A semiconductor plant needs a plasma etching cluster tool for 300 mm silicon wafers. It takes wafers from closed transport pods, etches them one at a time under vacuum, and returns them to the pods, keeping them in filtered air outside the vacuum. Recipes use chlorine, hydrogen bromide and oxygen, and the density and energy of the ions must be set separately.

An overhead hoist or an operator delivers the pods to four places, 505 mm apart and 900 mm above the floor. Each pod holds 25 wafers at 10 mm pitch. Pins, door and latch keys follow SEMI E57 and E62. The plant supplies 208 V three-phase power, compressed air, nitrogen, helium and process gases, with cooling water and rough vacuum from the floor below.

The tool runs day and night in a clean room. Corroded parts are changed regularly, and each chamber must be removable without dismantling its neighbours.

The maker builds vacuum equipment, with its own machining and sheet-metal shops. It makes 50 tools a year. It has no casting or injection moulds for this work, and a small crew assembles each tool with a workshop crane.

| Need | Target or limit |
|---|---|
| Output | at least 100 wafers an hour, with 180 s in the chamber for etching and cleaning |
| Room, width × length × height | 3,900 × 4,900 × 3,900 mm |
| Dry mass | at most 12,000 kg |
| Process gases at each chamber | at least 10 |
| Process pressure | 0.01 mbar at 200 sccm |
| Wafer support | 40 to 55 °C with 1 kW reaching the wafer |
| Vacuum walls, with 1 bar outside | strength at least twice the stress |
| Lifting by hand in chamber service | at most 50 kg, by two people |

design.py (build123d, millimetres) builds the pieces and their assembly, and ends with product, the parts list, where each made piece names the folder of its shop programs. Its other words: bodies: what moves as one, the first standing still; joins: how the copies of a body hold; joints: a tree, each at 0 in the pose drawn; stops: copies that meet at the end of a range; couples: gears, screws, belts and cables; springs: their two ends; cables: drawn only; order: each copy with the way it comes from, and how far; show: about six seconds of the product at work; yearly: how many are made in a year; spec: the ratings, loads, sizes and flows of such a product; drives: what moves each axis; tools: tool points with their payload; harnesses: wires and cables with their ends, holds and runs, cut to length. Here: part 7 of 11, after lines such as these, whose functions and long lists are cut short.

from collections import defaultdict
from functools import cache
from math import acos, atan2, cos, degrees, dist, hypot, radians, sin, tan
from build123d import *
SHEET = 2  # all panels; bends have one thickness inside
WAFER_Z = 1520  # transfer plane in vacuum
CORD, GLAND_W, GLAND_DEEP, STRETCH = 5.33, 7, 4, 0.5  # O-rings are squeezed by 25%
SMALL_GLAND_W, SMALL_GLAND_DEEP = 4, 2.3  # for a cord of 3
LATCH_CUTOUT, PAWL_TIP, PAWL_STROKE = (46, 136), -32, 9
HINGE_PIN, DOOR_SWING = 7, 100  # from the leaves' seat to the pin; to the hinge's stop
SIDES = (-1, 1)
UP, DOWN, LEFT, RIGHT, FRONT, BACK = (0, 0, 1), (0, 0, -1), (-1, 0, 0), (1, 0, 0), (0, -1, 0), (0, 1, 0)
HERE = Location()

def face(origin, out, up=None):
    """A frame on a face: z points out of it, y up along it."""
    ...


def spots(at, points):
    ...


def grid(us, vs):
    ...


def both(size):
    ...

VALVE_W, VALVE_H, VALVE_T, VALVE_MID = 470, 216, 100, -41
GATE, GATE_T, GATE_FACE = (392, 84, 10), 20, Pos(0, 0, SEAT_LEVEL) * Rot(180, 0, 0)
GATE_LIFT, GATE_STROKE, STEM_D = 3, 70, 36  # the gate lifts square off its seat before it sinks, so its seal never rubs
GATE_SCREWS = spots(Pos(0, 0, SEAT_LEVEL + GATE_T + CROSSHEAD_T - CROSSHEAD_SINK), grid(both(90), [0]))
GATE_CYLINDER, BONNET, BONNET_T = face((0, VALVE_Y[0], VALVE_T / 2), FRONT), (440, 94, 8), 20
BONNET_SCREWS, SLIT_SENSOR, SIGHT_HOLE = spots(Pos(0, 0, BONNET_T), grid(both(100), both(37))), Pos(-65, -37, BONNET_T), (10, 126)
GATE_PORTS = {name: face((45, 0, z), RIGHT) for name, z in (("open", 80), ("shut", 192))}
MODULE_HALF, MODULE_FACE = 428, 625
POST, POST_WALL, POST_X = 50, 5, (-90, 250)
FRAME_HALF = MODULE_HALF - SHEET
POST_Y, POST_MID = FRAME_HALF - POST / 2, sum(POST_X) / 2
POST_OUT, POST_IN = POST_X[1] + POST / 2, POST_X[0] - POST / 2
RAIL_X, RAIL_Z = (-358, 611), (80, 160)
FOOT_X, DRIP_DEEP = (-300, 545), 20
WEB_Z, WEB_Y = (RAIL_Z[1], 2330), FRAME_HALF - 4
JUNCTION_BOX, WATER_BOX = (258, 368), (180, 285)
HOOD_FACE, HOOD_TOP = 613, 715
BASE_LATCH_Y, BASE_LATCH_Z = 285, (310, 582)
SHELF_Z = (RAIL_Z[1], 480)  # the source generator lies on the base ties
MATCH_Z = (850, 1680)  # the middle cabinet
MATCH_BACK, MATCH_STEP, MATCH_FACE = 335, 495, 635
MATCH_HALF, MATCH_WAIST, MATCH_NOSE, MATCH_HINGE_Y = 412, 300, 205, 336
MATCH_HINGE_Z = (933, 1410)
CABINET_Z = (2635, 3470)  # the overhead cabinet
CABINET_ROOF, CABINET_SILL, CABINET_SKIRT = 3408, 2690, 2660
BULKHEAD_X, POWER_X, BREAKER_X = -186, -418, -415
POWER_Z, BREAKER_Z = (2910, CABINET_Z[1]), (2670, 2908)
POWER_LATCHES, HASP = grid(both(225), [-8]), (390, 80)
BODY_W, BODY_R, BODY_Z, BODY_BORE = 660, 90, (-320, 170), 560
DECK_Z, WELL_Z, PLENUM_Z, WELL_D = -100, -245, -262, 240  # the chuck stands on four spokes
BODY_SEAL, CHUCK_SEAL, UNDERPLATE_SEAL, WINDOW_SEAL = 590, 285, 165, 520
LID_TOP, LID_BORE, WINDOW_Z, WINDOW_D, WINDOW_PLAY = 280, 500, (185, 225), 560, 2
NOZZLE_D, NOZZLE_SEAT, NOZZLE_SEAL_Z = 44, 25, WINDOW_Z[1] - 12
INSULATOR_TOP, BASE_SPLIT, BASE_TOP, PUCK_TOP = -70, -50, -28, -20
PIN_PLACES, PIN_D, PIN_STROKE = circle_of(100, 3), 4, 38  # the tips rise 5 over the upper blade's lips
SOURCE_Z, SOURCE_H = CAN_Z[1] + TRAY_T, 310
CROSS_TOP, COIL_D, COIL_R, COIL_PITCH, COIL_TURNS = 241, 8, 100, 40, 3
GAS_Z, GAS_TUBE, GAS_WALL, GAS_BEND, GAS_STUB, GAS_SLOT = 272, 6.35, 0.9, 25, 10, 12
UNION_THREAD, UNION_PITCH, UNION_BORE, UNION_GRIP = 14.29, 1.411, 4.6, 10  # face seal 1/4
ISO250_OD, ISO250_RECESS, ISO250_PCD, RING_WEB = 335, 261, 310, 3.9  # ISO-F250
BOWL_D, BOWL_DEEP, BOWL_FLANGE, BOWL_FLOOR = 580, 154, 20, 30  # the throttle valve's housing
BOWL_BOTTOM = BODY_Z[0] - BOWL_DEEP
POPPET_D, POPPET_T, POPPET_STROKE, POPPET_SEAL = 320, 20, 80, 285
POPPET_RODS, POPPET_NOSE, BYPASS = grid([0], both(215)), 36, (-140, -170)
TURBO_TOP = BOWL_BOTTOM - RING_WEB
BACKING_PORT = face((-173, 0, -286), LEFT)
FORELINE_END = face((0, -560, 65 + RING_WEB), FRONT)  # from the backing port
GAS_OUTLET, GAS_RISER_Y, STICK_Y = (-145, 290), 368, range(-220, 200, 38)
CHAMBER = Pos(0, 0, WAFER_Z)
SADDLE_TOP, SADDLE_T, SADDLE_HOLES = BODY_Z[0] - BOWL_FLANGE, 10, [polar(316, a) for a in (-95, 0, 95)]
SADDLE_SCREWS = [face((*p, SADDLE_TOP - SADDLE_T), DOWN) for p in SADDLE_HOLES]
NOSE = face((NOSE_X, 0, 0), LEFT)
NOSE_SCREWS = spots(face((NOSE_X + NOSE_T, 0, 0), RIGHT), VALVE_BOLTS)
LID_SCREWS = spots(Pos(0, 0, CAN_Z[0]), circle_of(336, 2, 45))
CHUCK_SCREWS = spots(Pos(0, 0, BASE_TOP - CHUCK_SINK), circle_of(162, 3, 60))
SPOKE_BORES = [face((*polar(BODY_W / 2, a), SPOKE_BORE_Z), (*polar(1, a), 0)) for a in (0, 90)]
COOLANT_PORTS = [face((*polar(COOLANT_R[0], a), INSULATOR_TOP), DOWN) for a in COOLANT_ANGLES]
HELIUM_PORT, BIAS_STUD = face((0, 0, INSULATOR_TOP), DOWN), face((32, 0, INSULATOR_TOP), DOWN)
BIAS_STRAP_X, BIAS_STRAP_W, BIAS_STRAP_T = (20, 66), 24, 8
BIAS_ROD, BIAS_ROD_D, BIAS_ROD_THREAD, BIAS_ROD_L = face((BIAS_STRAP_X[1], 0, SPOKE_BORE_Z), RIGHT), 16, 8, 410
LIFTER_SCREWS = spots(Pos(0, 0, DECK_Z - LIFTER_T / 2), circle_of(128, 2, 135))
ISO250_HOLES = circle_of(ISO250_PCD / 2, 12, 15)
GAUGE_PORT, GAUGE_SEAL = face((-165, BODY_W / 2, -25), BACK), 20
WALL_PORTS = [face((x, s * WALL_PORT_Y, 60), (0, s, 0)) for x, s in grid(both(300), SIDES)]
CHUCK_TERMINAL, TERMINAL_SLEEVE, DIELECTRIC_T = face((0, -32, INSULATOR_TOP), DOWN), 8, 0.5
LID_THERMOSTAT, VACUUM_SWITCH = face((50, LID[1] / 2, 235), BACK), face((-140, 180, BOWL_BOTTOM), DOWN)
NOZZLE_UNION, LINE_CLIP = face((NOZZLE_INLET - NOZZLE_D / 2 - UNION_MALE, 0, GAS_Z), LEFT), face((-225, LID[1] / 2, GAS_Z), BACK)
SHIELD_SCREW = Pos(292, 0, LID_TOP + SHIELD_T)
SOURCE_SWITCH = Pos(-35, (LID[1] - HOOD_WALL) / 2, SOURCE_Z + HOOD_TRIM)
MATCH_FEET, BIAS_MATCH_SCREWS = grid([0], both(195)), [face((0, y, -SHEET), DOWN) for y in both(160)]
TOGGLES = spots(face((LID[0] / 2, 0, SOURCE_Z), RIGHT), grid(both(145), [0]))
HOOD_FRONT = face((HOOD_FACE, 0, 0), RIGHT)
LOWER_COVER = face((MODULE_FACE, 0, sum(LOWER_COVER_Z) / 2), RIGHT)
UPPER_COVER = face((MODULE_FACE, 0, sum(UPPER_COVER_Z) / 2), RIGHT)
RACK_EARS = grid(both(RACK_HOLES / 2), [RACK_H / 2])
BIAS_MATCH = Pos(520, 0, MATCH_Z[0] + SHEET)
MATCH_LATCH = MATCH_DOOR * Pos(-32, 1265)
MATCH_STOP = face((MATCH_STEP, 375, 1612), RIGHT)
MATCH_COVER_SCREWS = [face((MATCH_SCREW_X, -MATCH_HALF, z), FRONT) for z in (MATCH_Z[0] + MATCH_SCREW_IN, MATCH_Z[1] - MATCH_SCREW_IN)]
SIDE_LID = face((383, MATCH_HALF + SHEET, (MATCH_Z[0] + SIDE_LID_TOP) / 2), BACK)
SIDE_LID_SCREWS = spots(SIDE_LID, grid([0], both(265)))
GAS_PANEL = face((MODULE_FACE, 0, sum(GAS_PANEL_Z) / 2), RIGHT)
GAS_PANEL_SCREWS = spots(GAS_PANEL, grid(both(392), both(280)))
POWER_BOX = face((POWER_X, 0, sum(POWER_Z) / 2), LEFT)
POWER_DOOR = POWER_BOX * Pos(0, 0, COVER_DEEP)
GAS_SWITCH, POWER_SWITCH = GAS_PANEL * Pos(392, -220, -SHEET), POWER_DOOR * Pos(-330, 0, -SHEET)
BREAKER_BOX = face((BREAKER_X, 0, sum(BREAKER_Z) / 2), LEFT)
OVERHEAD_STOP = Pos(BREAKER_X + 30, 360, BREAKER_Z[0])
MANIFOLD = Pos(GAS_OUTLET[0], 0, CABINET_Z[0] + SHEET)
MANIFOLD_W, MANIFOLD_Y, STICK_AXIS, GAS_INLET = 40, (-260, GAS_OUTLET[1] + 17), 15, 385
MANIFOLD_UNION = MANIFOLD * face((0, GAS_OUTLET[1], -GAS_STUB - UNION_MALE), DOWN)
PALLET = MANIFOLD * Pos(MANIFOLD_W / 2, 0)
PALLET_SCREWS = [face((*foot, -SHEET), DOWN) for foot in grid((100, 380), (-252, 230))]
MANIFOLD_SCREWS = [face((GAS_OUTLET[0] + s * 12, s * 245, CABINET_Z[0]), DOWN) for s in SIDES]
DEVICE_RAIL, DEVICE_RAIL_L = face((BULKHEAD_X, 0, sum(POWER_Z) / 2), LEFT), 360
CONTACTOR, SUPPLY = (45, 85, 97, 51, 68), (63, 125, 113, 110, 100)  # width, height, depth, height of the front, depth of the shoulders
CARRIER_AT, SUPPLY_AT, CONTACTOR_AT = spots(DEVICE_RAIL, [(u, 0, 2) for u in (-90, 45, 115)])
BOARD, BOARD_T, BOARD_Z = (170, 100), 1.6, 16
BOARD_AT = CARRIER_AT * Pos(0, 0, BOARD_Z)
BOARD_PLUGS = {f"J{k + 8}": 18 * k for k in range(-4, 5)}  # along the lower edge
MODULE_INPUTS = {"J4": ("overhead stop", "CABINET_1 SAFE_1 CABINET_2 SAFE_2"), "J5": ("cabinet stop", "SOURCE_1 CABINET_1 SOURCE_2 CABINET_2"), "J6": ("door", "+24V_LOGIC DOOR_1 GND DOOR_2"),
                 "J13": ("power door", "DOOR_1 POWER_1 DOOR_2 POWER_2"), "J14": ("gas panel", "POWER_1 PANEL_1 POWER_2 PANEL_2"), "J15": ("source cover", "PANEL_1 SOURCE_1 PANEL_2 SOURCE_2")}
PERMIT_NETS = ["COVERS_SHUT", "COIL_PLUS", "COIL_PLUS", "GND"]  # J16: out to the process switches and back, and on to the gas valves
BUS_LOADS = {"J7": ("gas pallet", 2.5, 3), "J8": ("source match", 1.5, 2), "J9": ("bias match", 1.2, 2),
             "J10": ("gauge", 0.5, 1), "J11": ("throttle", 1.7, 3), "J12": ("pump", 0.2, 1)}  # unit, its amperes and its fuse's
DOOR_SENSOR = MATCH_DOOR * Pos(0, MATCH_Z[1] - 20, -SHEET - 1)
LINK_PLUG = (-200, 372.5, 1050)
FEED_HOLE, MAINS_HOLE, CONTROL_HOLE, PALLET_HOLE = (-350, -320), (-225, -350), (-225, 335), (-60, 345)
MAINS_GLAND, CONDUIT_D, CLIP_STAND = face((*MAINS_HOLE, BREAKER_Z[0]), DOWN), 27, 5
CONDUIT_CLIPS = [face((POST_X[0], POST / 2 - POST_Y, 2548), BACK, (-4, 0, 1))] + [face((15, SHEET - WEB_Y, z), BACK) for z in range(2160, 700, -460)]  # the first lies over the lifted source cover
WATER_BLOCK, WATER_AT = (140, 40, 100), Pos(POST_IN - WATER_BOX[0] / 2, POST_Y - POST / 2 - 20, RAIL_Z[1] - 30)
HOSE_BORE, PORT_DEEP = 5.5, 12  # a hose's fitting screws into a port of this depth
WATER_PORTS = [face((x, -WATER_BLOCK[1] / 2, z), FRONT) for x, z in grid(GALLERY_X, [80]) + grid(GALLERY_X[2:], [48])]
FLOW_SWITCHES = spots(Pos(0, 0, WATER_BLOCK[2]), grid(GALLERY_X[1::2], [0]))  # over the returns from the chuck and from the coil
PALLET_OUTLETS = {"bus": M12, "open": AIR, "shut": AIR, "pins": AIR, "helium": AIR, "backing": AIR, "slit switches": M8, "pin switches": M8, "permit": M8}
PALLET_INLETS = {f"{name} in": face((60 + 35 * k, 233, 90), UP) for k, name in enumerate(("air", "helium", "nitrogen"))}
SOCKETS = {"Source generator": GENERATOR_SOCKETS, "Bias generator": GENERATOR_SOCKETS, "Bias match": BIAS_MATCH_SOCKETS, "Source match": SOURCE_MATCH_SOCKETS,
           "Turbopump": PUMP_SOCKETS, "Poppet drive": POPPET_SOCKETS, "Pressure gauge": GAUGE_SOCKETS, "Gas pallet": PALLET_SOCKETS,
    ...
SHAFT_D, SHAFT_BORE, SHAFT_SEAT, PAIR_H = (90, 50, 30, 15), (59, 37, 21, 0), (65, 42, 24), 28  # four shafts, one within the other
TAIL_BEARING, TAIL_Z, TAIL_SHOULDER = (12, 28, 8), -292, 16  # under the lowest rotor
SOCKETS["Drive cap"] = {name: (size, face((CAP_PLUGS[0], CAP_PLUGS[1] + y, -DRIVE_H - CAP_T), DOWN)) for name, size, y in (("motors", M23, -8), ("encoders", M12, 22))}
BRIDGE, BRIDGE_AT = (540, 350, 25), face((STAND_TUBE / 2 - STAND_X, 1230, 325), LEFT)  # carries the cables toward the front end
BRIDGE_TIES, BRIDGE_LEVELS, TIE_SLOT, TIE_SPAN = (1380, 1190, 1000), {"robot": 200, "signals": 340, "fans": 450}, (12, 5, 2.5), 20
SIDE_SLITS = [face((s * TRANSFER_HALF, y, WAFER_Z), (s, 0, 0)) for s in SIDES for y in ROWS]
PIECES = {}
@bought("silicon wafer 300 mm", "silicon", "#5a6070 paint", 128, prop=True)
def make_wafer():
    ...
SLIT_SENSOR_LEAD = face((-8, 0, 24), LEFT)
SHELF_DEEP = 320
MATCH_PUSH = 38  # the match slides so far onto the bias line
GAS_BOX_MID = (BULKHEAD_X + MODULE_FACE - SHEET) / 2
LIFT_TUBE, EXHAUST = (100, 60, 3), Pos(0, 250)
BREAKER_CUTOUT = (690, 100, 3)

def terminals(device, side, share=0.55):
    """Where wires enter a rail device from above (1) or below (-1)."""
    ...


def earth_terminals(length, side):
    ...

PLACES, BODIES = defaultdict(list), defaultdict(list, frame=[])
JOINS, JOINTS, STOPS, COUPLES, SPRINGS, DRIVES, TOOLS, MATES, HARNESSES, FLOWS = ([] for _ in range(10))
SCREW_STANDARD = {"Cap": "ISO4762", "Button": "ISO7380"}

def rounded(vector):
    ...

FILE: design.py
class Bench:
    """A sub-assembly with a frame of its own. It keeps the steps in the order in which the fitter works."""

    def __init__(self, name, at=HERE, body=None):
        self.name, self.at, self.body, self.steps = name, at, body, []

    def point(self, p):
        return rounded((self.at * Pos(*p)).position)

    def way(self, v):
        return rounded((self.at * Pos(*v)).position - self.at.position)

    def place(self, piece, at=HERE, body=None):
        PLACES[piece].append(self.at * at)
        copy = f"{piece}-{len(PLACES[piece])}"
        if body or self.body:
            BODIES[body or self.body].append(copy)
        return copy

    def step(self, copies, way=UP, travel=60):
        """way is a direction, or a list of moves from the place outward."""
        how = {"path": [self.way(move) for move in way]} if isinstance(way, list) else {"from": self.way(way), "travel": travel}
        self.steps.append({"put": copies, **(how if self.steps else {})})

    def join(self, copy, **joins):
        for kind, others in joins.items():
            JOINS.extend([copy, other, kind] for other in ([others] if isinstance(others, str) else others))

    def put(self, piece, at=HERE, way=None, travel=60, body=None, **joins):
        """One copy; it comes in along its own z unless a way is given."""
        copy = self.place(piece, at, body)
        self.step([copy], way or Plane(at).z_dir, travel)
        self.join(copy, **joins)
        return copy

    def unit(self, fixed, moving, at, body, way=None, travel=60, on=None, **joins):
        """Both parts of a bought unit: the fixed one goes to the body on."""
        pair = [self.place(fixed, at, on), self.place(moving, at, body)]
        self.step(pair, way or Plane(at).z_dir, travel)
        self.join(pair[0], **joins)
        return pair

    def screws(self, kind, d, length, seats, body=None, then=()):
        piece = f"{kind} screw M{d}x{length}"
        PIECES[piece] = {"bought": f"{SCREW_STANDARD[kind]} M{d}x{length}"}
        copies = [self.place(piece, seat, body) for seat in seats]
        out = Plane(seats[0]).z_dir
        self.step(copies, [out * (length + 2), *then] if then else out, length + 2)
        return copies

    def seal(self, bore, at, way=None):
        piece = f"O-ring {bore}"
        PIECES[piece] = {"bought": f"O-ring FKM {bore} x {CORD}", "material": "rubber FKM", "finish": "black rubber", "grams": round(0.13 * bore)}
        return self.put(piece, at, way, 10)

    def small_seal(self, bore, at, way=None, travel=10):
        piece = f"O-ring {bore}"
        PIECES[piece] = {"bought": f"ORING {bore}x3", "material": "rubber FKM", "finish": "black rubber"}
        return self.put(piece, at, way, travel)

    def take(self, other, way, travel=60):
        self.steps.append({"group": other.name, "steps": other.steps})
        self.step(["@" + other.name], way, travel)

    def joint(self, name, kind, at, axis, span=None, on="frame", **more):
        JOINTS.append({"name": name, "type": kind, "on": on, "moves": name, "at": self.point(at), "axis": self.way(axis), **({"range": list(span)} if span else {}), **more})


def newest(piece, back=0):
    return f"{piece}-{len(PLACES[piece]) - back}"


class Harness:
    """Wires, cables or hoses in a bench's frame. A piece's name means its newest copy, or the one so many back."""

    def __init__(self, bench, name, after):
        self.bench, self.ends, self.holds, self.runs, self.wires, self.cables = bench, {}, {}, [], [], []
        HARNESSES.append({"name": f"{bench.name} {name}", "after": after, "ends": self.ends, "holds": self.holds, "runs": self.runs, "wires": self.wires, "cables": self.cables})

    def end(self, name, piece, seat, by, back=0, **more):
        """seat is in the piece's own frame."""
        at = Plane(PLACES[piece][-1 - back] * seat)
        self.ends[name] = {"on": newest(piece, back), "by": by, "at": rounded(at.origin), "out": rounded(at.z_dir), "row": rounded(at.x_dir), **more}

    def plug(self, name, piece, socket, by="fitting", back=0, **more):
        (_, length), seat = SOCKETS[piece][socket]
        self.end(name, piece, seat * Pos(0, 0, length), by, back, **more)

    def port(self, name, piece, seat, **more):
        self.end(name, piece, seat * Pos(0, 0, -PORT_DEEP), "fitting", **more)

    def board(self, piece, *references):
        self.ends.update({ref: {"board": newest(piece), "ref": ref, "keyed": "coding pins", "fitted_in_place": True} for ref in references})

    def outside(self, name, at, out):
        self.ends[name] = {"by": "open", "at": self.bench.point(at), "out": self.bench.way(out)}

    def inline(self, name, seat, mates):
        self.ends[name] = {"by": "M12 5", "at": rounded(seat.position), "out": rounded(Plane(seat).z_dir), "mates": mates}

    def fork(self, name, at, along=DOWN, **more):
        self.holds[name] = {"at": self.bench.point(at), "along": self.bench.way(along), **more}

    def pad(self, name, copy, at, along=DOWN, **more):
        """A glued tie mount."""
        self.fork(name, at, along, by="glue", on=copy, **more)

    def bridge(self, level, d):
        """Ties a bundle of that diameter along the cable bridge; gives that stretch of its run."""
        via = []
        for y in BRIDGE_TIES:
            self.fork(f"bridge {y}", (BRIDGE_AT.position.X + SHEET + d / 2, y, BRIDGE_LEVELS[level]), FRONT, tie=newest("Cable bridge"))
            via += [BRIDGE_TIES[0] - BRIDGE_TIES[1] + 1, f"bridge {y}"]
        return via[1:]

    def run(self, *via, **more):
        self.runs.append({"via": [self.bench.point(v) if isinstance(v, tuple) else v for v in via], **more})

    def cable(self, kind, start, end, **more):
        self.cables.append({**kind, "from": start, "to": end, **more})

    def lead(self, kind, *via, **more):
        """One cable or hose with a run of its own."""
        self.run(*via)
        self.cable(kind, via[0], via[-1], **more)


def flow(of, bar, inlet, outlet, **more):
    mouths = {name: rounded((seat * Pos(0, 0, -3)).position) for name, seat in (("in", inlet), ("out", outlet))}
    FLOWS.append({"of": of, "bar": bar, **mouths, **more})


def drive(joint, by, rated, peak, speed, **more):
    DRIVES.append({"joint": joint, "by": by, "rated": rated, "peak": peak, "speed": speed, **more})


def fit_slit_valve(bench, name, at, turn=0, flanged=True):
    """Gate and actuator go in from below as one insert, and come out so with the chambers left in place."""
    g, press, mount = Bench(f"{name} insert", at), f"{name} gate", GATE_CYLINDER * Rot(0, 0, turn)
    actuator = [g.place("Slit cylinder", mount), g.place("Slit piston", GATE_CYLINDER, name), g.place("Slit stem", body=press)]
    g.step(actuator)
    gate = g.put("Slit gate", GATE_FACE, body=press)
    g.screws("Cap", 6, 25, GATE_SCREWS, press)
    g.put("Gate seal", GATE_FACE, travel=10, body=press, glue=gate)
    bench.take(g, [Plane(at).z_dir * GATE_LIFT / 2, (0, 0, -VALVE_H)])
    bench.screws("Cap", 8, 40, [at * mount * s for s in BONNET_SCREWS], then=[(0, 0, -VALVE_H)])
    h = Harness(Bench(name, at * mount), "sensor", bench.put("Slit sensor", at * mount * SLIT_SENSOR, travel=VALVE_H))
    h.end("sensor", "Slit sensor", SLIT_SENSOR_LEAD, "lead")
    h.plug("socket", "Slit cylinder", "sensor", "M8 3", after=gate)
    h.lead(SENSOR_CABLE, "sensor", 170, (-140, -34, 82), "socket", cores=sensor_cores(name, "+24V WAFER 0V"))
    if flanged:
        bench.put("Slit seal", at * Pos(0, VALVE_MID, VALVE_T), travel=10)
    bench.joint(name, "slide", (at * GATE_CYLINDER * Pos(0, 0, 105)).position, DOWN, (0, GATE_STROKE), after={press: GATE_LIFT})
    bench.joint(press, "slide", (at * GATE_CYLINDER * Pos(0, 0, 105)).position, Plane(at).z_dir, (0, GATE_LIFT), name)
    drive(name, actuator[:2], 2500, 3000, 100, brake=True)
    drive(press, actuator[1:], 2500, 3000, 20, brake=True)


def hang_door(bench, name, door, posts, seats, **more):
    """Two weld-on hinges; each seat's x points from the door to the post."""
    for seat, post in zip(seats, posts):
        lug, leaf = bench.unit("Hinge fixed leaf", "Hinge door leaf", seat, name, travel=20, weld=post)
        bench.join(leaf, weld=door)
    bench.joint(name, "hinge", (seats[0] * Pos(0, 0, HINGE_PIN)).position, Plane(seats[0]).y_dir, (0, DOOR_SWING), **more)
    STOPS.append({"joint": name, "at": DOOR_SWING, "between": [door, lug]})


def fit_module_frame(b):
    """The weldment: base, posts and the three cabinets' fixed sheets."""
    rails, posts = {}, {}
    rail_at = {s: face((RAIL_X[0], s * POST_Y, sum(RAIL_Z) / 2), RIGHT) for s in SIDES}
    rails[-1] = b.put("Base rail", rail_at[-1])
    ties = [b.put("Base tie", face((x, POST / 2 - POST_Y, sum(RAIL_Z) / 2), BACK), weld=rails[-1]) for x in (POST_X[1], RAIL_X[1] - POST / 2)]
    rails[1] = b.put("Base rail", rail_at[1], BACK, weld=ties)
    b.put("Drip tray", face((POST_MID + 12, 0, RAIL_Z[0] - DRIP_DEEP), DOWN), weld=list(rails.values()))
    for s in SIDES:
        posts[s] = [b.put("Post", Pos(x, s * POST_Y, RAIL_Z[1]), weld=rails[s]) for x in POST_X]
        b.put("Post web", face((POST_MID, s * WEB_Y, sum(WEB_Z) / 2), (0, s, 0)), weld=posts[s])
    for k, seat in enumerate(CONDUIT_CLIPS):
        b.put("Conduit clip", seat, weld=newest("Post web", 1) if k else posts[-1][0])
    b.put("Chamber saddle", CHAMBER * Pos(0, 0, SADDLE_TOP), RIGHT, 420, weld=posts[-1] + posts[1])
    b.put("Water manifold", WATER_AT, FRONT, weld=rails[1])
    b.put("Line guard", face((POST_IN, FRAME_HALF - 2, 1750), BACK), weld=posts[1][0])
    b.put("Junction box", face((POST_IN - JUNCTION_BOX[0] / 2, FRAME_HALF, 644), BACK), LEFT, weld=posts[1][0])
    b.put("Water box", face((POST_IN - WATER_BOX[0] / 2, FRAME_HALF - 14, RAIL_Z[1] + WATER_BOX[1] / 2), BACK), weld=posts[1][0])

    hood = b.put("Generator hood", Pos(HOOD_FACE, 0), travel=100, weld=list(rails.values()))
    b.put("Rack shelf", Pos(HOOD_FACE - SHEET - SHELF_DEEP / 2, 0, SHELF_Z[1]), RIGHT, 340, weld=hood)
    rack = b.put("Rack front", HOOD_FRONT, weld=hood)
    trunk = b.put("Cable trunk", Pos(0, 0, HOOD_TOP), weld=hood)
    deck = b.put("Match deck", Pos(0, 0, MATCH_Z[0]) * Rot(180, 0, 0), UP, weld=trunk)
    wall = b.put("Hinge wall", way=BACK, travel=100, weld=[deck, posts[1][1]])
    b.put("Match deck", Pos(0, 0, MATCH_Z[1]), weld=wall)

    floor = b.put("Cabinet floor", face((GAS_BOX_MID, 0, CABINET_Z[0]), DOWN), UP, weld=posts[-1] + posts[1])
    b.put("Hoist track", Pos(GAS_BOX_MID, 0, CABINET_Z[0]), DOWN, weld=floor)
    front = b.put("Cabinet front", weld=floor)
    bulkhead = b.put("Cabinet bulkhead", weld=floor)
    ends = [b.put(f"{hand} cabinet end", face((0, s * MODULE_HALF, CABINET_Z[0]), (0, s, 0)), weld=[floor, *posts[s]]) for s, hand in zip(SIDES, ("Left", "Right"))]
    roof = b.put("Cabinet roof", face((GAS_BOX_MID, 0, CABINET_ROOF), DOWN), UP, weld=[front, bulkhead] + ends)
    for x in (BULKHEAD_X + LIFT_TUBE[0] / 2, MODULE_FACE - LIFT_TUBE[0] / 2):
        b.put("Lifting tube", face((x, -MODULE_HALF, CABINET_Z[1] - LIFT_TUBE[1] / 2), BACK), UP, weld=roof)
    rail = b.put("Device rail", DEVICE_RAIL, weld=bulkhead)  # spot welds, which earth the frame
    power = b.put("Power box", POWER_BOX, weld=bulkhead)
    breakers = b.put("Breaker box", BREAKER_BOX, weld=bulkhead)

    for x, y in grid(FOOT_X, both(POST_Y)):
        b.put("Module foot", Pos(x, y), DOWN)
    b.step([b.place("Flow switch", WATER_AT * seat) for seat in FLOW_SWITCHES], [(0, 0, 30), (0, -150, 0), (-300, 0, 0)])
    b.put("Conduit gland", MAINS_GLAND, snap=breakers)
    b.put("Breaker panel", BREAKER_BOX, travel=90, clamp=breakers)
    b.put("Stop button", OVERHEAD_STOP, DOWN, clamp=breakers)
    b.put("Guarded stop", MATCH_STOP, snap=wall)
    b.put("Door sensor", DOOR_SENSOR, [Plane(DOOR_SENSOR).z_dir * -10, (0, 0, -60), (400, 0, 0)])
    b.put("Cover switch", GAS_SWITCH, [(-10, 0, 0), (0, -100, 0), (200, 0, 0)])
    b.put("Cover switch", POWER_SWITCH, [(20, 0, 0), (0, -250, 0), (-200, 0, 0)])
    for piece, at, off in (("Contactor", CONTACTOR_AT, 10), ("Module supply", SUPPLY_AT, 10), ("Card carrier", CARRIER_AT, 140)):
        device = b.put(piece, at, [(0, DEVICE_RAIL_L / 2 + 90 - at.position.Y, 0), (-off, 0, 0), (0, -DEVICE_RAIL_L / 2 - 90, 0), (-300, 0, 0)], clamp=rail)
    b.put("Module board", BOARD_AT, [(0, 0, BOARD[1] + 60), (-300, 0, 0)], snap=device)
    return rack, wall, power


def fit_throttle(c, name):
    """Two drives lift the poppet in step."""
    bowl = c.put("Valve bowl", Pos(0, 0, BOWL_BOTTOM))
    v = Bench(f"{name} poppet", c.at * Pos(0, 0, BOWL_BOTTOM + BOWL_FLOOR), name)
    poppet = v.put("Poppet")
    v.join(v.seal(POPPET_SEAL, Rot(180, 0, 0)), glue=poppet)
    c.take(v, UP, BOWL_DEEP)
    for place, turn in zip(POPPET_RODS, (-90, 0)):
        pair = c.unit("Poppet drive", "Poppet rod", Pos(*place, BOWL_BOTTOM) * Rot(0, 0, turn), name, DOWN)
    c.joint(name, "slide", (*POPPET_RODS[1], BOWL_BOTTOM), UP, (0, POPPET_STROKE))
    drive(name, pair, 2400, 2400, 20, brake=True)
    c.seal(BODY_SEAL, Pos(0, 0, BODY_Z[0]))
    return bowl


def fit_chamber(c, n):
    """Throttle, body, chuck, liner, lid, window and source, built on the bench."""
    bowl = fit_throttle(c, f"throttle {n}")
    body = c.put("Chamber body")

    pins = f"pins {n}"
    lifter = c.unit("Pin lifter", "Pin lifter yoke", HERE, pins, travel=380)
    c.screws("Cap", 5, 16, LIFTER_SCREWS, then=[(0, 0, 300)])
    c.joint(pins, "slide", (-100, 0, DECK_Z - 45), UP, (0, PIN_STROKE))
    drive(pins, lifter, 150, 190, 30)

    k = Bench(f"chuck {n}", c.at)
    base = k.put("Chuck base")
    k.put("Chuck underplate", way=DOWN, braze=base)
    puck = k.put("Chuck puck", glue=base)
    k.put("Chuck feedthrough", CHUCK_TERMINAL)
    k.put("Bias strap", way=DOWN)
    k.screws("Cap", 5, 20, [BIAS_STUD * Pos(0, 0, BIAS_STRAP_T)])

    c.seal(CHUCK_SEAL, Pos(0, 0, DECK_Z))
    c.put("Chuck insulator", travel=300)
    c.seal(UNDERPLATE_SEAL, Pos(0, 0, INSULATOR_TOP + GLAND_DEEP))
    c.take(k, UP, 410)
    c.step([c.place("Chuck screw", seat) for seat in CHUCK_SCREWS], UP, 300)
    c.put("Bias rod", BIAS_ROD, travel=300)
    c.put("Return tube", SPOKE_BORES[0], travel=170)
    for p in PIN_PLACES:
        c.put("Lift pin", Pos(*p), travel=330, body=pins, glue=lifter[1])
    ring = c.put("Edge ring", travel=260, rests=base)
    c.put("Liner", travel=280)
    c.seal(BODY_SEAL, Pos(0, 0, BODY_Z[1]))
    lid = c.put("Chamber lid")
    c.seal(WINDOW_SEAL, Pos(0, 0, WINDOW_Z[0]))
    window = c.put("Window", travel=120, rests=lid)
    shield = c.put("Faraday shield", Pos(0, 0, WINDOW_Z[1]), travel=80, rests=window)
    c.screws("Button", 5, 10, [SHIELD_SCREW])
    c.put("Coil cross", travel=80, rests=shield)
    coil = c.put("Coil", Pos(0, 0, CROSS_TOP))

    g = Bench(f"nozzle {n}", c.at)
    g.put("Union body", NOZZLE_UNION, weld=g.put("Gas nozzle"))
    g.small_seal(20, Pos(0, 0, NOZZLE_SEAL_Z), DOWN, 20)
    c.take(g, UP, 100)
    clip = c.put("Line clip", LINE_CLIP)
    c.put("Lid thermostat", LID_THERMOSTAT)
    g = Bench(f"gas feed {n}", c.at)
    line = g.put("Gas line", Pos(0, 0, GAS_Z), clamp=clip)
    for seat in (NOZZLE_UNION, CHAMBER.inverse() * MANIFOLD_UNION):
        g.put("Union gland", seat, -Plane(seat).z_dir, weld=line)  # orbital welds
    c.take(g, [(-UNION_GRIP - 2, 0, 0), (0, 0, 100)])

    s = Bench(f"can {n}", c.at)
    flange = s.put("Can ring")
    can = s.put("Coil can", weld=flange)
    s.put("Source tray", Pos(0, 0, SOURCE_Z), weld=can)
    c.take(s, UP, 230)
    c.screws("Cap", 10, 160, LID_SCREWS)  # they locate; the air presses the lid home
    c.put("Source match", Pos(0, 0, SOURCE_Z), clamp=coil)
    c.screws("Button", 5, 10, spots(Pos(0, 0, SOURCE_Z + 3), MATCH_FEET))
    c.put("Cover switch", SOURCE_SWITCH, DOWN, 20)
    if n == 1:
        MATES.extend([[puck, "wafer chuck 300"], [ring, "wafer pocket 300"], [body, "slit 300", c.point(NOSE.position), c.way(LEFT)], [bowl, "ISO-F250 flange", c.point((0, 0, BOWL_BOTTOM)), DOWN]])


def hooked_in(seat):
    """A latch goes through its cut-out and is pushed aside until its clips bite."""
    return [Plane(seat).x_dir * 9.5, Plane(seat).z_dir * 60]


PHASES = {"L1": "brown", "L2": "black", "L3": "grey"}
CORES = ("brown", "white", "blue", "black")
BUS_CABLE, SIGNAL_CABLE = {"kind": "4x0.5 screened cable"}, {"kind": "4x0.34 cable"}
LINK_CABLE, MOTOR_CABLE = {"kind": "5x0.34 screened cable"}, {"kind": "8x1 screened robot cable"}
BOARD_WIRES = [["+24V", "supply.1", "J1.1", "1.5 mm2 red", 7.5], ["GND", "supply.2", "J1.2", "1.5 mm2 blue", 7.5],
               ["COIL_PLUS", "J2.1", "coil.1", "0.5 mm2 red", 0.25], ["COIL_MINUS", "J2.2", "coil.2", "0.5 mm2 blue", 0.25]]
RF_CABLE = {"kind": "coax RG393 with 7-16 plugs", "d": 9.9}
AIR_HOSE, SUPPLY_HOSE = {"kind": "PU hose 4x2.5", "d": 4}, {"kind": "PU hose 8x6", "d": 8}
HELIUM_HOSE, VENT_HOSE = {"kind": "PFA hose 4x2", "d": 4}, {"kind": "PFA hose 6x4", "d": 6}
CLAMP_CABLE, BYPASS_HOSE = {"kind": "coax RG58 with SHV plugs", "d": 5}, {"kind": "stainless bellows hose 20x16", "d": 20}
SENSOR_CABLE, SWITCH_CABLE, LIFTER_CABLE = {"kind": "3x0.14 cable"}, {"kind": "5x0.14 cable"}, {"kind": "4x0.14 screened cable"}
END_SWITCHES = "+24V OUT 0V IN"


def wire_mains(b, after):
    """From the fab's feed through breakers and contactor, and in conduit down the web on the -y side."""
    h = Harness(b, "feed", after)
    h.outside("fab", (*FEED_HOLE, POWER_Z[1]), DOWN)
    h.end("isolator", "Breaker panel", face((-FEED_HOLE[1], BREAKER_CUTOUT[1] / 2, -60), BACK), "ferrule", pitch=9)
    h.lead({"kind": "4x10 cable"}, "fab", 645, "isolator", cores=[[net, net, net, colour, 25 * (net in PHASES)] for net, colour in {**PHASES, "PE": "green-yellow"}.items()])

    h = Harness(b, "mains", after)
    h.end("pump breaker", "Breaker panel", face((250, 0, -75), DOWN), "ferrule", pitch=9)
    h.end("load", "Contactor", terminals(CONTACTOR, -1), "ferrule", pitch=6)
    h.end("earth", "Device rail", earth_terminals(DEVICE_RAIL_L, -1), "ferrule", pitch=7)
    h.plug("pump", "Turbopump", "mains", "M12 power 4", fitted_in_place=True)
    h.plug("source", "Source generator", "mains", "M23 6", keyed="insert turned 80 degrees", fitted_in_place=True)
    h.plug("bias", "Bias generator", "mains", "M23 6", keyed="insert at 0 degrees", fitted_in_place=True)
    h.pad("rail", newest("Cabinet bulkhead"), (-194, -140, 3000))
    h.fork("floor", (*MAINS_HOLE, 2720))
    h.fork("gland", (MAINS_GLAND * Pos(0, 0, 9)).position, by=newest("Conduit gland"))
    clips = [f"clip {k + 1}" for k in range(len(CONDUIT_CLIPS))]
    for back, (name, seat) in enumerate(zip(clips[::-1], CONDUIT_CLIPS[::-1])):
        h.fork(name, (seat * Pos(0, 0, CLIP_STAND + CONDUIT_D / 2)).position, -Plane(seat).y_dir, by=newest("Conduit clip", back))
    h.run("load", 160, "rail")
    h.run("earth", 170, "rail")
    h.run("rail", 405, (-225, -200, 2900), (-240, -300, 2860), "floor", 59.5, "gland", cover="grey sleeve")
    h.run("gland", 197, (-216, -351, 2612), (-185, -354, 2578), (-140, -357, 2560), clips[0], 442, (-45, -359, 2532), (-5, -372, 2485), (12, -378, 2420), (15, -380, 2330),
          *[v for name in clips[1:] for v in (name, 462)][:-1], cover="grey conduit 20")
    h.run("pump breaker", 200, (-260, -300, 2790), "floor")
    h.run(clips[-1], 580, (-50, -310, 540), (-70, -160, 480), "pump", cover="grey conduit 10")
    h.run(clips[-1], 460, (-15, -310, 570), (25, -195, 520), "bias", cover="grey conduit 12")
    h.run(clips[-1], 780, (5, -395, 450), (-20, -300, 250), (25, -195, 200), "source", cover="grey conduit 12")
    for k, (phase, colour) in enumerate(PHASES.items(), 1):
        h.wires += [[f"RF {phase}", f"load.{2 * k - 1}", f"source.{k}", f"4 mm2 {colour}", 12], [f"RF {phase}", f"load.{2 * k}", f"bias.{k}", f"4 mm2 {colour}", 6],
                    [f"pump {phase}", f"pump breaker.{k}", f"pump.{k}", f"1.5 mm2 {colour}", 3]]
    h.wires += [["PE", "earth.1", "source.6", "4 mm2 green-yellow"], ["PE", "earth.2", "bias.6", "4 mm2 green-yellow"], ["PE", "pump breaker.4", "pump.4", "1.5 mm2 green-yellow"]]

    h = Harness(b, "power box", after)
    h.end("breakers", "Breaker panel", face((100, BREAKER_CUTOUT[1] / 2, -60), BACK), "ferrule", pitch=9)
    h.end("line", "Contactor", terminals(CONTACTOR, 1), "ferrule", pitch=12)
    h.end("supply", "Module supply", terminals(SUPPLY, -1), "ferrule", pitch=8)
    h.end("earth", "Device rail", earth_terminals(DEVICE_RAIL_L, 1), "ferrule")
    h.fork("low", (-340, -100, 2980), UP)
    h.fork("high", (-315, -140, 3240), UP)
    h.run("breakers", 145, "low", 275, "high", cover="grey sleeve")
    h.run("low", 195, "supply")
    h.run("high", 175, (-270, -125, 3300), "line")
    h.run("high", 185, (-260, -160, 3295), "earth")
    h.wires += [[phase, f"breakers.{k}", f"line.{k}", f"4 mm2 {colour}", 18] for k, (phase, colour) in enumerate(PHASES.items(), 1)]
    h.wires += [["PE", "breakers.4", "earth.1", "10 mm2 green-yellow"], ["supply L1", "breakers.5", "supply.1", "1.5 mm2 brown", 1.4],
                ["supply L2", "breakers.6", "supply.2", "1.5 mm2 black", 1.4], ["PE", "breakers.7", "supply.3", "1.5 mm2 green-yellow"]]


def bus_cores(rail, amps, pins="1234", to="2345"):
    """A five-pole M12 CAN plug uses pins 2 to 5."""
    return [[net, a, b, colour, amps * (k < 2)] for k, (net, a, b, colour) in enumerate(zip((rail, "GND", "CAN_H", "CAN_L"), pins, to, ("red", "black", "white", "blue")))]


def link_cores(before, behind):
    return [[net, pin, pin, colour, 0.25] for net, pin, colour in zip(("HOST_A", "HOST_B", "GND", f"LOOP_{before}", f"LOOP_{behind}"), "12345", (*CORES, "grey"))]


def signal_cores(nets):
    return [[net, pin, pin, colour, 0.05] for net, pin, colour in zip(nets.split(), "1234", CORES)]


def sensor_cores(name, nets):
    return [[f"{name} {net}", pin, pin, colour, 0.02] for net, pin, colour in zip(nets.split(), "12345", (*CORES, "grey"))]


def wire_controls(b, after):
    """From the board down the post on the +y side."""
    h = Harness(b, "24 V", after)
    h.board("Module board", "J1", "J2")
    h.end("supply", "Module supply", terminals(SUPPLY, 1), "ferrule", pitch=8)
    h.end("coil", "Contactor", terminals(CONTACTOR, 1, 0.2), "ferrule", pitch=12)
    h.run("supply", 170, (-230, -12, 3315), "J1", cover="twisted")
    h.run("J2", 310, (-205, 10, 3340), (-205, -90, 3320), "coil", cover="twisted")
    h.wires += BOARD_WIRES

    h, post = Harness(b, "controls", after), newest("Post", 1)
    h.board("Module board", "J3", "J16", *MODULE_INPUTS, *BUS_LOADS)
    h.end("overhead stop", "Stop button", Pos(0, 0, 12), "screw")
    h.end("cabinet stop", "Guarded stop", face((0, 0, -45), DOWN), "screw")
    h.end("door", "Door sensor", face((0, 0, -60), DOWN), "M12 4")
    for back, name in enumerate(("source cover", "power door", "gas panel")):
        h.end(name, "Cover switch", face((0, 0, -60), DOWN), "M12 4", back)
    for ref, (end, nets) in MODULE_INPUTS.items():
        h.cable(SIGNAL_CABLE, ref, end, cores=signal_cores(nets))
    for piece, (ref, (end, amps, _)) in zip(("Gas pallet", "Source match", "Bias match", "Pressure gauge", "Poppet drive", "Turbopump"), BUS_LOADS.items()):
        h.plug(end, piece, "bus", "M12 5")
        h.cable(BUS_CABLE, ref, end, cores=bus_cores(f"+24V_{ref}", amps))
    h.inline("link", b.at * face(LINK_PLUG, RIGHT), f"tool links.{b.name}")
    h.cable(LINK_CABLE, "J3", "link", cores=link_cores(0, 2))
    h.pad("link pad", post, (-95, *LINK_PLUG[1:]), LEFT)
    h.run("J3", 435, (-255, 120, 3295), (-295, 115, 3200), "fan")
    h.run("J14", 435, (-255, 98, 3295), (-295, 100, 3200), "fan")
    h.run("J15", 435, (-255, 78, 3295), (-295, 85, 3200), "fan")
    h.run("J13", 335, (-215, 190, 3305), (-260, 315, 3220), "power door")
    h.pad("gas box", newest("Cabinet floor"), (250, 380, 2640), RIGHT)
    h.run("gas", 470, (-66, 356, 2636), (-20, 375, 2685), "gas box", 355, (430, 392, 2780), "gas panel")
    h.run("z1950", 240, (-56, 394, 1845), (-42, 376, 1815), (-33, 356, 1845), "source cover")
    h.run("z1240", 228, (-48, 386, 1110), "link pad", 65, "link")
    h.pad("fan", newest("Cabinet bulkhead"), (-198, 110, 2990))
    h.fork("box", (-228, 290, 2820), (0, 1, -1))
    h.fork("gas", (-160, 337, 2590), RIGHT)
    h.pad("top", post, (-97, 365, 2470))
    for x, z in ((-55, 2200), (-56, 1950), (-56, 1720), (-57, 1460), (-58, 1240), (-60.5, 900), (-62, 600)):
        h.pad(f"z{z}", post, (x, 386, z), after=newest("Module board"))
    h.pad("cabinet", newest("Post"), (250, 370, 1605), RIGHT, after=newest("Module board"))
    for ref, length in zip(BOARD_PLUGS, (160, 160, 150, 150, 150, 155, 160, 170, 180)):
        h.run(ref, length, "fan")
    h.run("fan", 275, (-228, 160, 2900), "box", 280, (*CONTROL_HOLE, 2700), (*CONTROL_HOLE, 2660), "gas", 150, "top", 290, (-62, 364, 2350), "z2200", 260, "z1950", 240, "z1720", 270, "z1460", 230, "z1240", cover="ties")
    h.run("z1240", 348, "z900", 230, (-65, 320, 790), "pump")
    h.run("box", 280, (-310, 372, 2775), (-380, 368, 2750), "overhead stop")
    h.run("gas", 215, (-70, 345, 2636), (-80, 335, 2695), "gas pallet")
    h.run("z2200", 365, (20, 392, 2070), (65, 340, 2025), "source match")
    h.run("z1720", 375, (60, 375, 1612), "cabinet", 205, "cabinet stop")
    h.run("cabinet", 440, (370, 300, 1615), (410, 160, 1640), (465, 130, 1658), "door")
    h.run("z1460", 275, (-70, 355, 1360), (-135, 358, 1350), "gauge")
    h.run("z1240", 390, (-40, 382, 1020), (-5, 345, 925), "throttle")
    h.run("z1240", 735, (-20, 388, 1100), (60, 370, 1010), (250, 280, 982), (330, 150, 982), "bias match")

    switches = {"lid heat": ("Lid thermostat", 0), "vacuum": ("Vacuum switch", 0), "chuck flow": ("Flow switch", 1), "coil flow": ("Flow switch", 0)}
    for name, (piece, back) in switches.items():  # in series, they feed the contactor's coil and the process gases' pilot valves
        h.plug(name, piece, "contact", "M8 3", back, keyed="marker sleeve")
    h.plug("permit", "Gas pallet", "permit", "M8 3")
    chain = ["J16.1", *[f"{name}.{pin}" for name in switches for pin in (1, 2)], "J16.2"]
    h.wires += [[net, *ends, "0.25 mm2 orange", 0.6] for net, *ends in zip((PERMIT_NETS[0], "LID_COOL", "IN_VACUUM", "CHUCK_COOLED", PERMIT_NETS[1]), chain[::2], chain[1::2])]
    h.wires += [[PERMIT_NETS[2], "J16.3", "permit.1", "0.25 mm2 red", 0.35], [PERMIT_NETS[3], "J16.4", "permit.3", "0.25 mm2 blue", 0.35]]
    h.fork("flow", (-125, 275, 425), LEFT)
    for via in (("J16", 435, (-255, 160, 3295), (-295, 135, 3200), "fan"), ("gas", 280, (-56, 340, 2636), (-20, 335, 2690), "permit"), ("z1950", 195, (0, 380, 1875), "lid heat"),
                ("z900", 325, (-105, 300, 840), "vacuum"), ("z900", 302, "z600", 240, (-75, 320, 480), "flow", 225, (-221, 320, 405), "chuck flow"), ("flow", 170, (-165, 320, 400), "coil flow")):
        h.run(*via, cover="grey sleeve")

    h = Harness(b, "bus links", after)
    for name, piece, socket in (("pump", "Turbopump", "bus out"), ("bias in", "Bias generator", "bus in"), ("bias out", "Bias generator", "bus out"), ("source", "Source generator", "bus in")):
        h.plug(name, piece, socket, "M12 5", keyed="pins in, sockets out")
    h.lead(BUS_CABLE, "pump", 395, (-25, 285, 610), (10, 200, 530), (60, 108, 520), "bias in", cores=bus_cores("+24V_J12", 0.1, "2345"))
    h.plug("throttle", "Poppet drive", "bus out", "M12 5", keyed="pins in, sockets out")
    h.plug("follower", "Poppet drive", "bus", "M12 5", 1, keyed="pins in, sockets out")
    h.pad("bowl", newest("Valve bowl"), (230, 0, WAFER_Z + BOWL_BOTTOM - 4), FRONT)
    h.lead(BUS_CABLE, "throttle", 360, (170, 180, 945), "bowl", 360, (170, -180, 945), "follower", cores=bus_cores("+24V_J11", 0.6, "2345"))
    h.plug("follower out", "Poppet drive", "bus out", "M12 5", 1, keyed="pins in, sockets out")
    h.plug("bypass", "Bypass valve", "bus", "M12 5", keyed="pins in, sockets out")
    h.lead(BUS_CABLE, "follower out", 245, (-70, -350, 925), "bypass", cores=bus_cores("+24V_J11", 0.5, "2345"))
    h.lead(BUS_CABLE, "bias out", 400, (60, 70, 440), (60, 90, 280), "source", cores=bus_cores("+24V_J12", 0.1, "2345"))


def wire_rf(b, after):
    h, web = Harness(b, "RF", after), newest("Post web", 1)
    for name, piece, socket in (("source", "Source generator", "rf"), ("source match", "Source match", "rf in"), ("bias", "Bias generator", "rf"), ("bias in", "Bias match", "rf in")):
        h.plug(name, piece, socket, "screw")
    heights = range(450, 1900, 350)
    for z in heights:
        h.pad(f"z{z}", web, (140, -414.5, z), UP)
    h.lead(RF_CABLE, "source", 545, (50, -170, 230), (100, -370, 300), *[v for z in heights for v in (f"z{z}", 352)][:-1], 355, (140, -385, 1995), (140, -320, 2025), "source match")
    h.lead(RF_CABLE, "bias", 735, (70, -130, 570), (130, -170, 690), (270, -90, 750), (410, -10, 745), "bias in")
    h.plug("clamp supply", "Bias match", "clamp", "BNC")
    h.plug("electrode", "Chuck feedthrough", "clamp", "BNC", after=newest("Bias strap"))
    body = newest("Chamber body")
    for name, at, along in (("wall", (200, 333, 1327), LEFT), ("spoke", (17, 315, 1328), FRONT), ("well", (27, 135, 1309), FRONT)):
        h.pad(name, body, at, along, after=body)
    h.lead(CLAMP_CABLE, "clamp supply", 330, (350, 200, 1327), (320, 315, 1327), "wall", 220, (60, 362, 1328), "spoke", 182, "well", 215, (8, 10, 1310), "electrode")


def pipe_air(b, after):
    """The fab's air, helium and nitrogen come down through the roof to the pallet, whose pilot valves and helium controller pass them on."""
    h = Harness(b, "supplies", after)
    for (name, seat), hose in zip(PALLET_INLETS.items(), (SUPPLY_HOSE, VENT_HOSE, VENT_HOSE)):
        h.outside(f"fab {name}", (*tuple((PALLET * seat).position)[:2], CABINET_Z[1]), DOWN)
        h.plug(name, "Gas pallet", name)
        h.lead(hose, f"fab {name}", 745, name)
    h.plug("bypass", "Bypass valve", "foreline")
    h.plug("foreline", "Backing valve", "bypass")
    h.lead(BYPASS_HOSE, "bypass", 375, (-195, -170, 700), "foreline")

    h, web = Harness(b, "air", after), newest("Post web")
    for name, seat in GATE_PORTS.items():
        h.port(f"{name} end", "Slit cylinder", seat, after="@" + b.name)
    h.plug("pins end", "Pin lifter", "air", after=newest("Pin lifter"))
    h.port("helium end", "Chuck underplate", HELIUM_PORT, after=newest("Bias strap"))
    h.plug("backing end", "Backing valve", "air")
    h.fork("floor", (-52, 345, 2645))
    h.pad("top", newest("Post", 1), (-74, 370, 2500))
    for y, z in ((413.5, 2200), (413.5, 1850), (413.5, 1500), (417.5, 1000)):
        h.pad(f"z{z}", web, (-15, y, z))
    h.pad("body", newest("Chamber body"), (-200, 334.5, 1250), LEFT)
    h.fork("slit", (-476, 190, 1235), FRONT)
    h.fork("well", (-12, 90, 1308), FRONT)
    for name, length in zip(list(PALLET_OUTLETS)[1:], (115, 115, 115, 120, 125)):
        h.plug(name, "Gas pallet", name)
        h.run(name, length, "floor")
        h.cable(HELIUM_HOSE if name == "helium" else AIR_HOSE, name, f"{name} end")
    h.run("floor", 155, "top", 325, (-35, 378, 2340), "z2200", 352, "z1850", 352, "z1500", cover="ties")
    h.run("z1500", 503, "z1000", 525, (-120, 300, 890), (-235, 130, 871), "backing end")
    h.run("z1500", 415, (-30, 380, 1300), (-90, 348, 1255), "body", 370, (-410, 305, 1238), "slit", 175, "open end")
    h.run("slit", 175, "shut end")
    h.pad("spoke", newest("Chamber body"), (-16, 318, 1328), FRONT, after=newest("Chamber body"))
    h.run("z1500", 235, (-15, 390, 1355), "spoke", 232, "well", 220, (-5, 15, 1345), "helium end")
    h.run("well", 155, (-15, 35, 1350), "pins end")
    for name, piece, step, cable, nets, head, tail in (("slit", "Slit cylinder", "@" + b.name, SWITCH_CABLE, f"{END_SWITCHES} WAFER", 115, ("slit", 110)),
                                                       ("pin", "Pin lifter", newest("Pin lifter"), LIFTER_CABLE, END_SWITCHES, 130, ("well", 135, (-12, 55, 1355)))):
        plug = f"M8 {len(nets.split())}"
        h.plug(f"{name} switches", "Gas pallet", f"{name} switches", plug)
        h.plug(f"{name} cylinder", piece, "switches", plug, after=step)
        h.run(f"{name} switches", head, "floor")
        h.run(*tail, f"{name} cylinder")
        h.cable(cable, f"{name} switches", f"{name} cylinder", cores=sensor_cores(name, nets))

def pipe_water(b, after):
    """One loop through the chuck, one through both generators, and one through pump, chamber walls, source match and coil."""
    h, web = Harness(b, "water", after), newest("Post web")
    for name, seat in zip(("chuck feed", "chuck return", "pump feed", "coil return", "generator feed", "generator return"), WATER_PORTS):
        h.port(name, "Water manifold", seat)
    for name, seat in zip(("chuck in", "chuck out"), COOLANT_PORTS):
        h.port(name, "Chuck underplate", seat, after=newest("Bias strap"))
    for name, seat in zip(("link out", "wall out", "link in", "wall in"), WALL_PORTS):
        h.port(name, "Chamber body", seat)
    h.pad("link", newest("Chamber body"), (0, -334.5, 1580), LEFT, after=newest("Chamber body"))
    h.pad("wall", newest("Chamber body"), (-130, 334.5, 1678), RIGHT, after=newest("Chamber body"))
    for name, piece in (("source", "Source generator"), ("bias", "Bias generator"), ("pump", "Turbopump"), ("coil", "Source match")):
        h.plug(f"{name} in", piece, "water in")
        h.plug(f"{name} out", piece, "water out")
    for name, x, y, heights in (("chuck", 25, 412.5, (480, 850, 1190)), ("up", 125, 415.5, (950, 1400, 1850)), ("down", 160, 415.5, (500, 950, 1400, 1850))):
        for z in heights:
            h.pad(f"{name} {z}", web, (x, y, z), UP)
    h.fork("pair", (-170, 235, 270), (1, 0, 1))
    h.fork("well", (8, 125, 1296), FRONT)
    h.run("chuck feed", 165, "pair", 375, (-30, 320, 370), "chuck 480", 372, "chuck 850", 342, "chuck 1190", 370, (14, 385, 1275), (8, 320, 1296), "well", 220, (19, 54, 1345), "chuck in")
    h.run("chuck return", 150, "pair")
    h.run("well", 220, (-19, 54, 1345), "chuck out")
    h.cable(SUPPLY_HOSE, "chuck feed", "chuck in")
    h.cable(SUPPLY_HOSE, "chuck return", "chuck out")
    h.lead(SUPPLY_HOSE, "generator feed", 460, (-150, 225, 178), (0, 190, 195), "source in")
    h.lead(SUPPLY_HOSE, "source out", 420, (75, 155, 280), (75, 185, 440), "bias in")
    h.lead(SUPPLY_HOSE, "bias out", 610, (20, 170, 430), (-70, 230, 210), (-140, 265, 178), "generator return")
    h.lead(SUPPLY_HOSE, "pump feed", 640, (-170, 270, 290), (-40, 300, 560), (15, 285, 650), "pump in")
    h.lead(SUPPLY_HOSE, "pump out", 335, (105, 360, 810), "up 950", 453, "up 1400", 360, (170, 370, 1530), (260, 355, 1578), "wall in")
    h.lead(SUPPLY_HOSE, "link in", 365, (255, -355, 1580), "link", 365, (-255, -355, 1580), "link out")
    h.lead(SUPPLY_HOSE, "wall out", 275, (-285, 352, 1620), "wall", 425, (40, 345, 1675), (115, 390, 1720), "up 1850", 360, (125, 390, 1995), (125, 325, 2025), "coil in")
    h.lead(SUPPLY_HOSE, "coil return", 555, (-100, 275, 230), (100, 360, 340), "down 500", 453, "down 950", 453, "down 1400", 453, "down 1850", 360, (160, 390, 1995), (160, 325, 2025), "coil out")


def fit_module(tool, n, at):
    fit_slit_valve(tool, f"slit {n}", SIDE_SLITS[n - 1])
    b = Bench(f"module {n}", at)
    rack, wall, power = fit_module_frame(b)
    c = Bench(f"chamber {n}", at * CHAMBER)
    fit_chamber(c, n)
    b.take(c, LEFT, 900)
    b.screws("Cap", 16, 60, [CHAMBER * s for s in SADDLE_SCREWS])  # these and the pump's twelve hold a rotor crash
    b.small_seal(GAUGE_SEAL, CHAMBER * GAUGE_PORT * Pos(0, 0, -SMALL_GLAND_DEEP / 2))
    b.put("Pressure gauge", CHAMBER * GAUGE_PORT)

    throttle, turbo_at = f"throttle {n}", CHAMBER * Pos(0, 0, TURBO_TOP)
    b.put("Centring ring", turbo_at * Pos(0, 0, RING_WEB), DOWN)
    pump = b.put("Turbopump", turbo_at, DOWN, 10)
    for s in SIDES:
        b.screws("Cap", 10, 40, [turbo_at * face((x, y, -16), DOWN) for x, y in ISO250_HOLES if s * x > 0], then=[(s * BODY_W, 0, 0)])
    b.put("Bypass valve", CHAMBER * Pos(*BYPASS, BOWL_BOTTOM), [(0, 0, -30), (-BODY_W, 0, 0)])
    b.put("Vacuum switch", CHAMBER * VACUUM_SWITCH, [(0, 0, -30), (-BODY_W, 0, 0)])
    backing = b.put("Backing valve", turbo_at * BACKING_PORT, clamp=pump)
    if n == 1:
        MATES.append([backing, "KF40 flange", b.point((turbo_at * BACKING_PORT * FORELINE_END).position), DOWN])

    m = Bench(f"manifold {n}", at)
    manifold = m.put("Gas manifold", MANIFOLD)
    m.put("Union body", MANIFOLD_UNION, weld=manifold)
    b.take(m, [(0, 0, 180), (900, 0, 0)])
    b.screws("Button", 5, 10, MANIFOLD_SCREWS)
    b.put("Gas pallet", PALLET, [(10, 0, 0), (0, 0, 150), (850, 0, 0)], weld=manifold)  # orbital welds, made once its screws are tight
    b.screws("Button", 6, 20, [PALLET * s for s in PALLET_SCREWS])
    if n == 1:
        flow("nitrogen", 2, PLACES["Gas pallet"][0] * Pos(GAS_INLET, STICK_Y[0], 55), at * turbo_at * BACKING_PORT * FORELINE_END, open={throttle: POPPET_STROKE}, shut={throttle: 0})
        flow("water", 4, *(c.at * seat for seat in COOLANT_PORTS), bore=5)

    b.put("Bias match", BIAS_MATCH, [(MATCH_PUSH, 0, 0), (0, 0, 40), (320, 0, 0)])
    b.screws("Button", 5, 10, [BIAS_MATCH * s for s in BIAS_MATCH_SCREWS])
    for unit, z in zip(("Source generator", "Bias generator"), SHELF_Z):
        b.put(unit, HOOD_FRONT * Pos(0, z), travel=480)
        b.screws("Button", 5, 10, spots(HOOD_FRONT * Pos(0, z, 3), RACK_EARS))
    for wire in (wire_mains, wire_controls, wire_rf, pipe_air, pipe_water):
        wire(b, newest("Bias generator"))

    cover = b.put("Source cover", CHAMBER * Pos(0, 0, SOURCE_Z), [(0, 0, 225), (900, 0, 0)])
    for seat in TOGGLES:
        b.put("Toggle latch", CHAMBER * seat, clamp=[newest("Source tray"), cover])
    b.put("Match cover", way=RIGHT, travel=380)
    b.screws("Button", 5, 10, MATCH_COVER_SCREWS)
    b.put("Side lid", SIDE_LID)
    b.screws("Button", 5, 10, SIDE_LID_SCREWS)
    swing, catch = f"match door {n}", f"door latch {n}"
    door = b.put("Match door", way=RIGHT, body=swing)
    b.unit("Door latch", "Door latch pawl", MATCH_LATCH, catch, hooked_in(MATCH_LATCH), on=swing, clamp=door)
    hang_door(b, swing, door, [wall, wall], [face((MATCH_STEP, MATCH_HINGE_Y, z), RIGHT) for z in MATCH_HINGE_Z], after={catch: PAWL_STROKE})
    b.joint(catch, "slide", (MATCH_LATCH * Pos(-15, -46, -9)).position, Plane(MATCH_LATCH).x_dir, (0, PAWL_STROKE), swing)

    for cover, cover_at, latch_z in zip(("Lower cover", "Upper cover"), (LOWER_COVER, UPPER_COVER), BASE_LATCH_Z):
        copy = b.put(cover, cover_at)
        for seat in spots(face((MODULE_FACE, 0, latch_z), RIGHT), grid(both(BASE_LATCH_Y), [0])):
            b.put("Latch", seat, hooked_in(seat), clamp=[copy, rack])
    b.put("Gas panel", GAS_PANEL)
    b.screws("Button", 5, 10, GAS_PANEL_SCREWS)
    door = b.put("Power door", POWER_DOOR)
    for seat in spots(POWER_DOOR, POWER_LATCHES):
        b.put("Latch", seat, hooked_in(seat), clamp=[door, power])
    b.put("Hasp", POWER_DOOR * Pos(*HASP), clamp=door)

    tool.take(b, Plane(at).x_dir, 300)
    tool.screws("Cap", 8, 40, [at * CHAMBER * s for s in NOSE_SCREWS])


def arm_angles(link, wrist, lower, upper):
    """Shoulder, elbow and both blade angles that put the wrist at (x, y) from the shoulder, with the blades heading lower and upper."""
    spread = degrees(acos(hypot(*wrist) / (2 * link)))
    shoulder = lower - (lower - degrees(atan2(wrist[1], wrist[0]))) % 360 + spread
    return [shoulder, -2 * spread, lower - shoulder + 2 * spread, upper - shoulder + 2 * spread]

def fit_bearing(b, size, at, housing, shaft_copy, bodies, way=UP):
    name = "Bearing {}x{}x{}".format(*size)
    kind = {PAIR_H: "preloaded pair of thin-section bearings with spacers", TAIL_BEARING[2]: "vacuum-greased deep groove ball bearing"}.get(size[2], "vacuum-greased crossed roller ring")
    for ring in ("outer", "inner"):
        PIECES[f"{name} {ring}"] = {"bought": "{} {} x {} x {}".format(kind, *size), "material": "stainless steel", "finish": "stainless", "grams": round((size[1] ** 2 - size[0] ** 2) * size[2] / 400)}
    _, inner = b.unit(f"{name} outer", f"{name} inner", at, bodies[1], way, on=bodies[0], glue=housing)  # retaining compound
    b.join(inner, press=shaft_copy)


def pair_in(k):
    return (SHAFT_D[k + 1], SHAFT_SEAT[k], PAIR_H)


def robot_bodies(robot):
    """What turns with each drive shaft, with each tube at the elbow, and with each at the wrist."""
    return [[f"{robot.lower()} {n}" for n in names] for names in (("shoulder", "lower shaft", "upper shaft", "elbow shaft"), ("elbow", "upper idler", "lower idler"), ("lower blade", "upper blade"))]


MOTOR_NETS, ENCODER_NETS = {"U": "brown", "V": "black", "W": "grey"}, {"+5V": "red", "0V": "blue", "DATA+": "white", "DATA-": "green"}
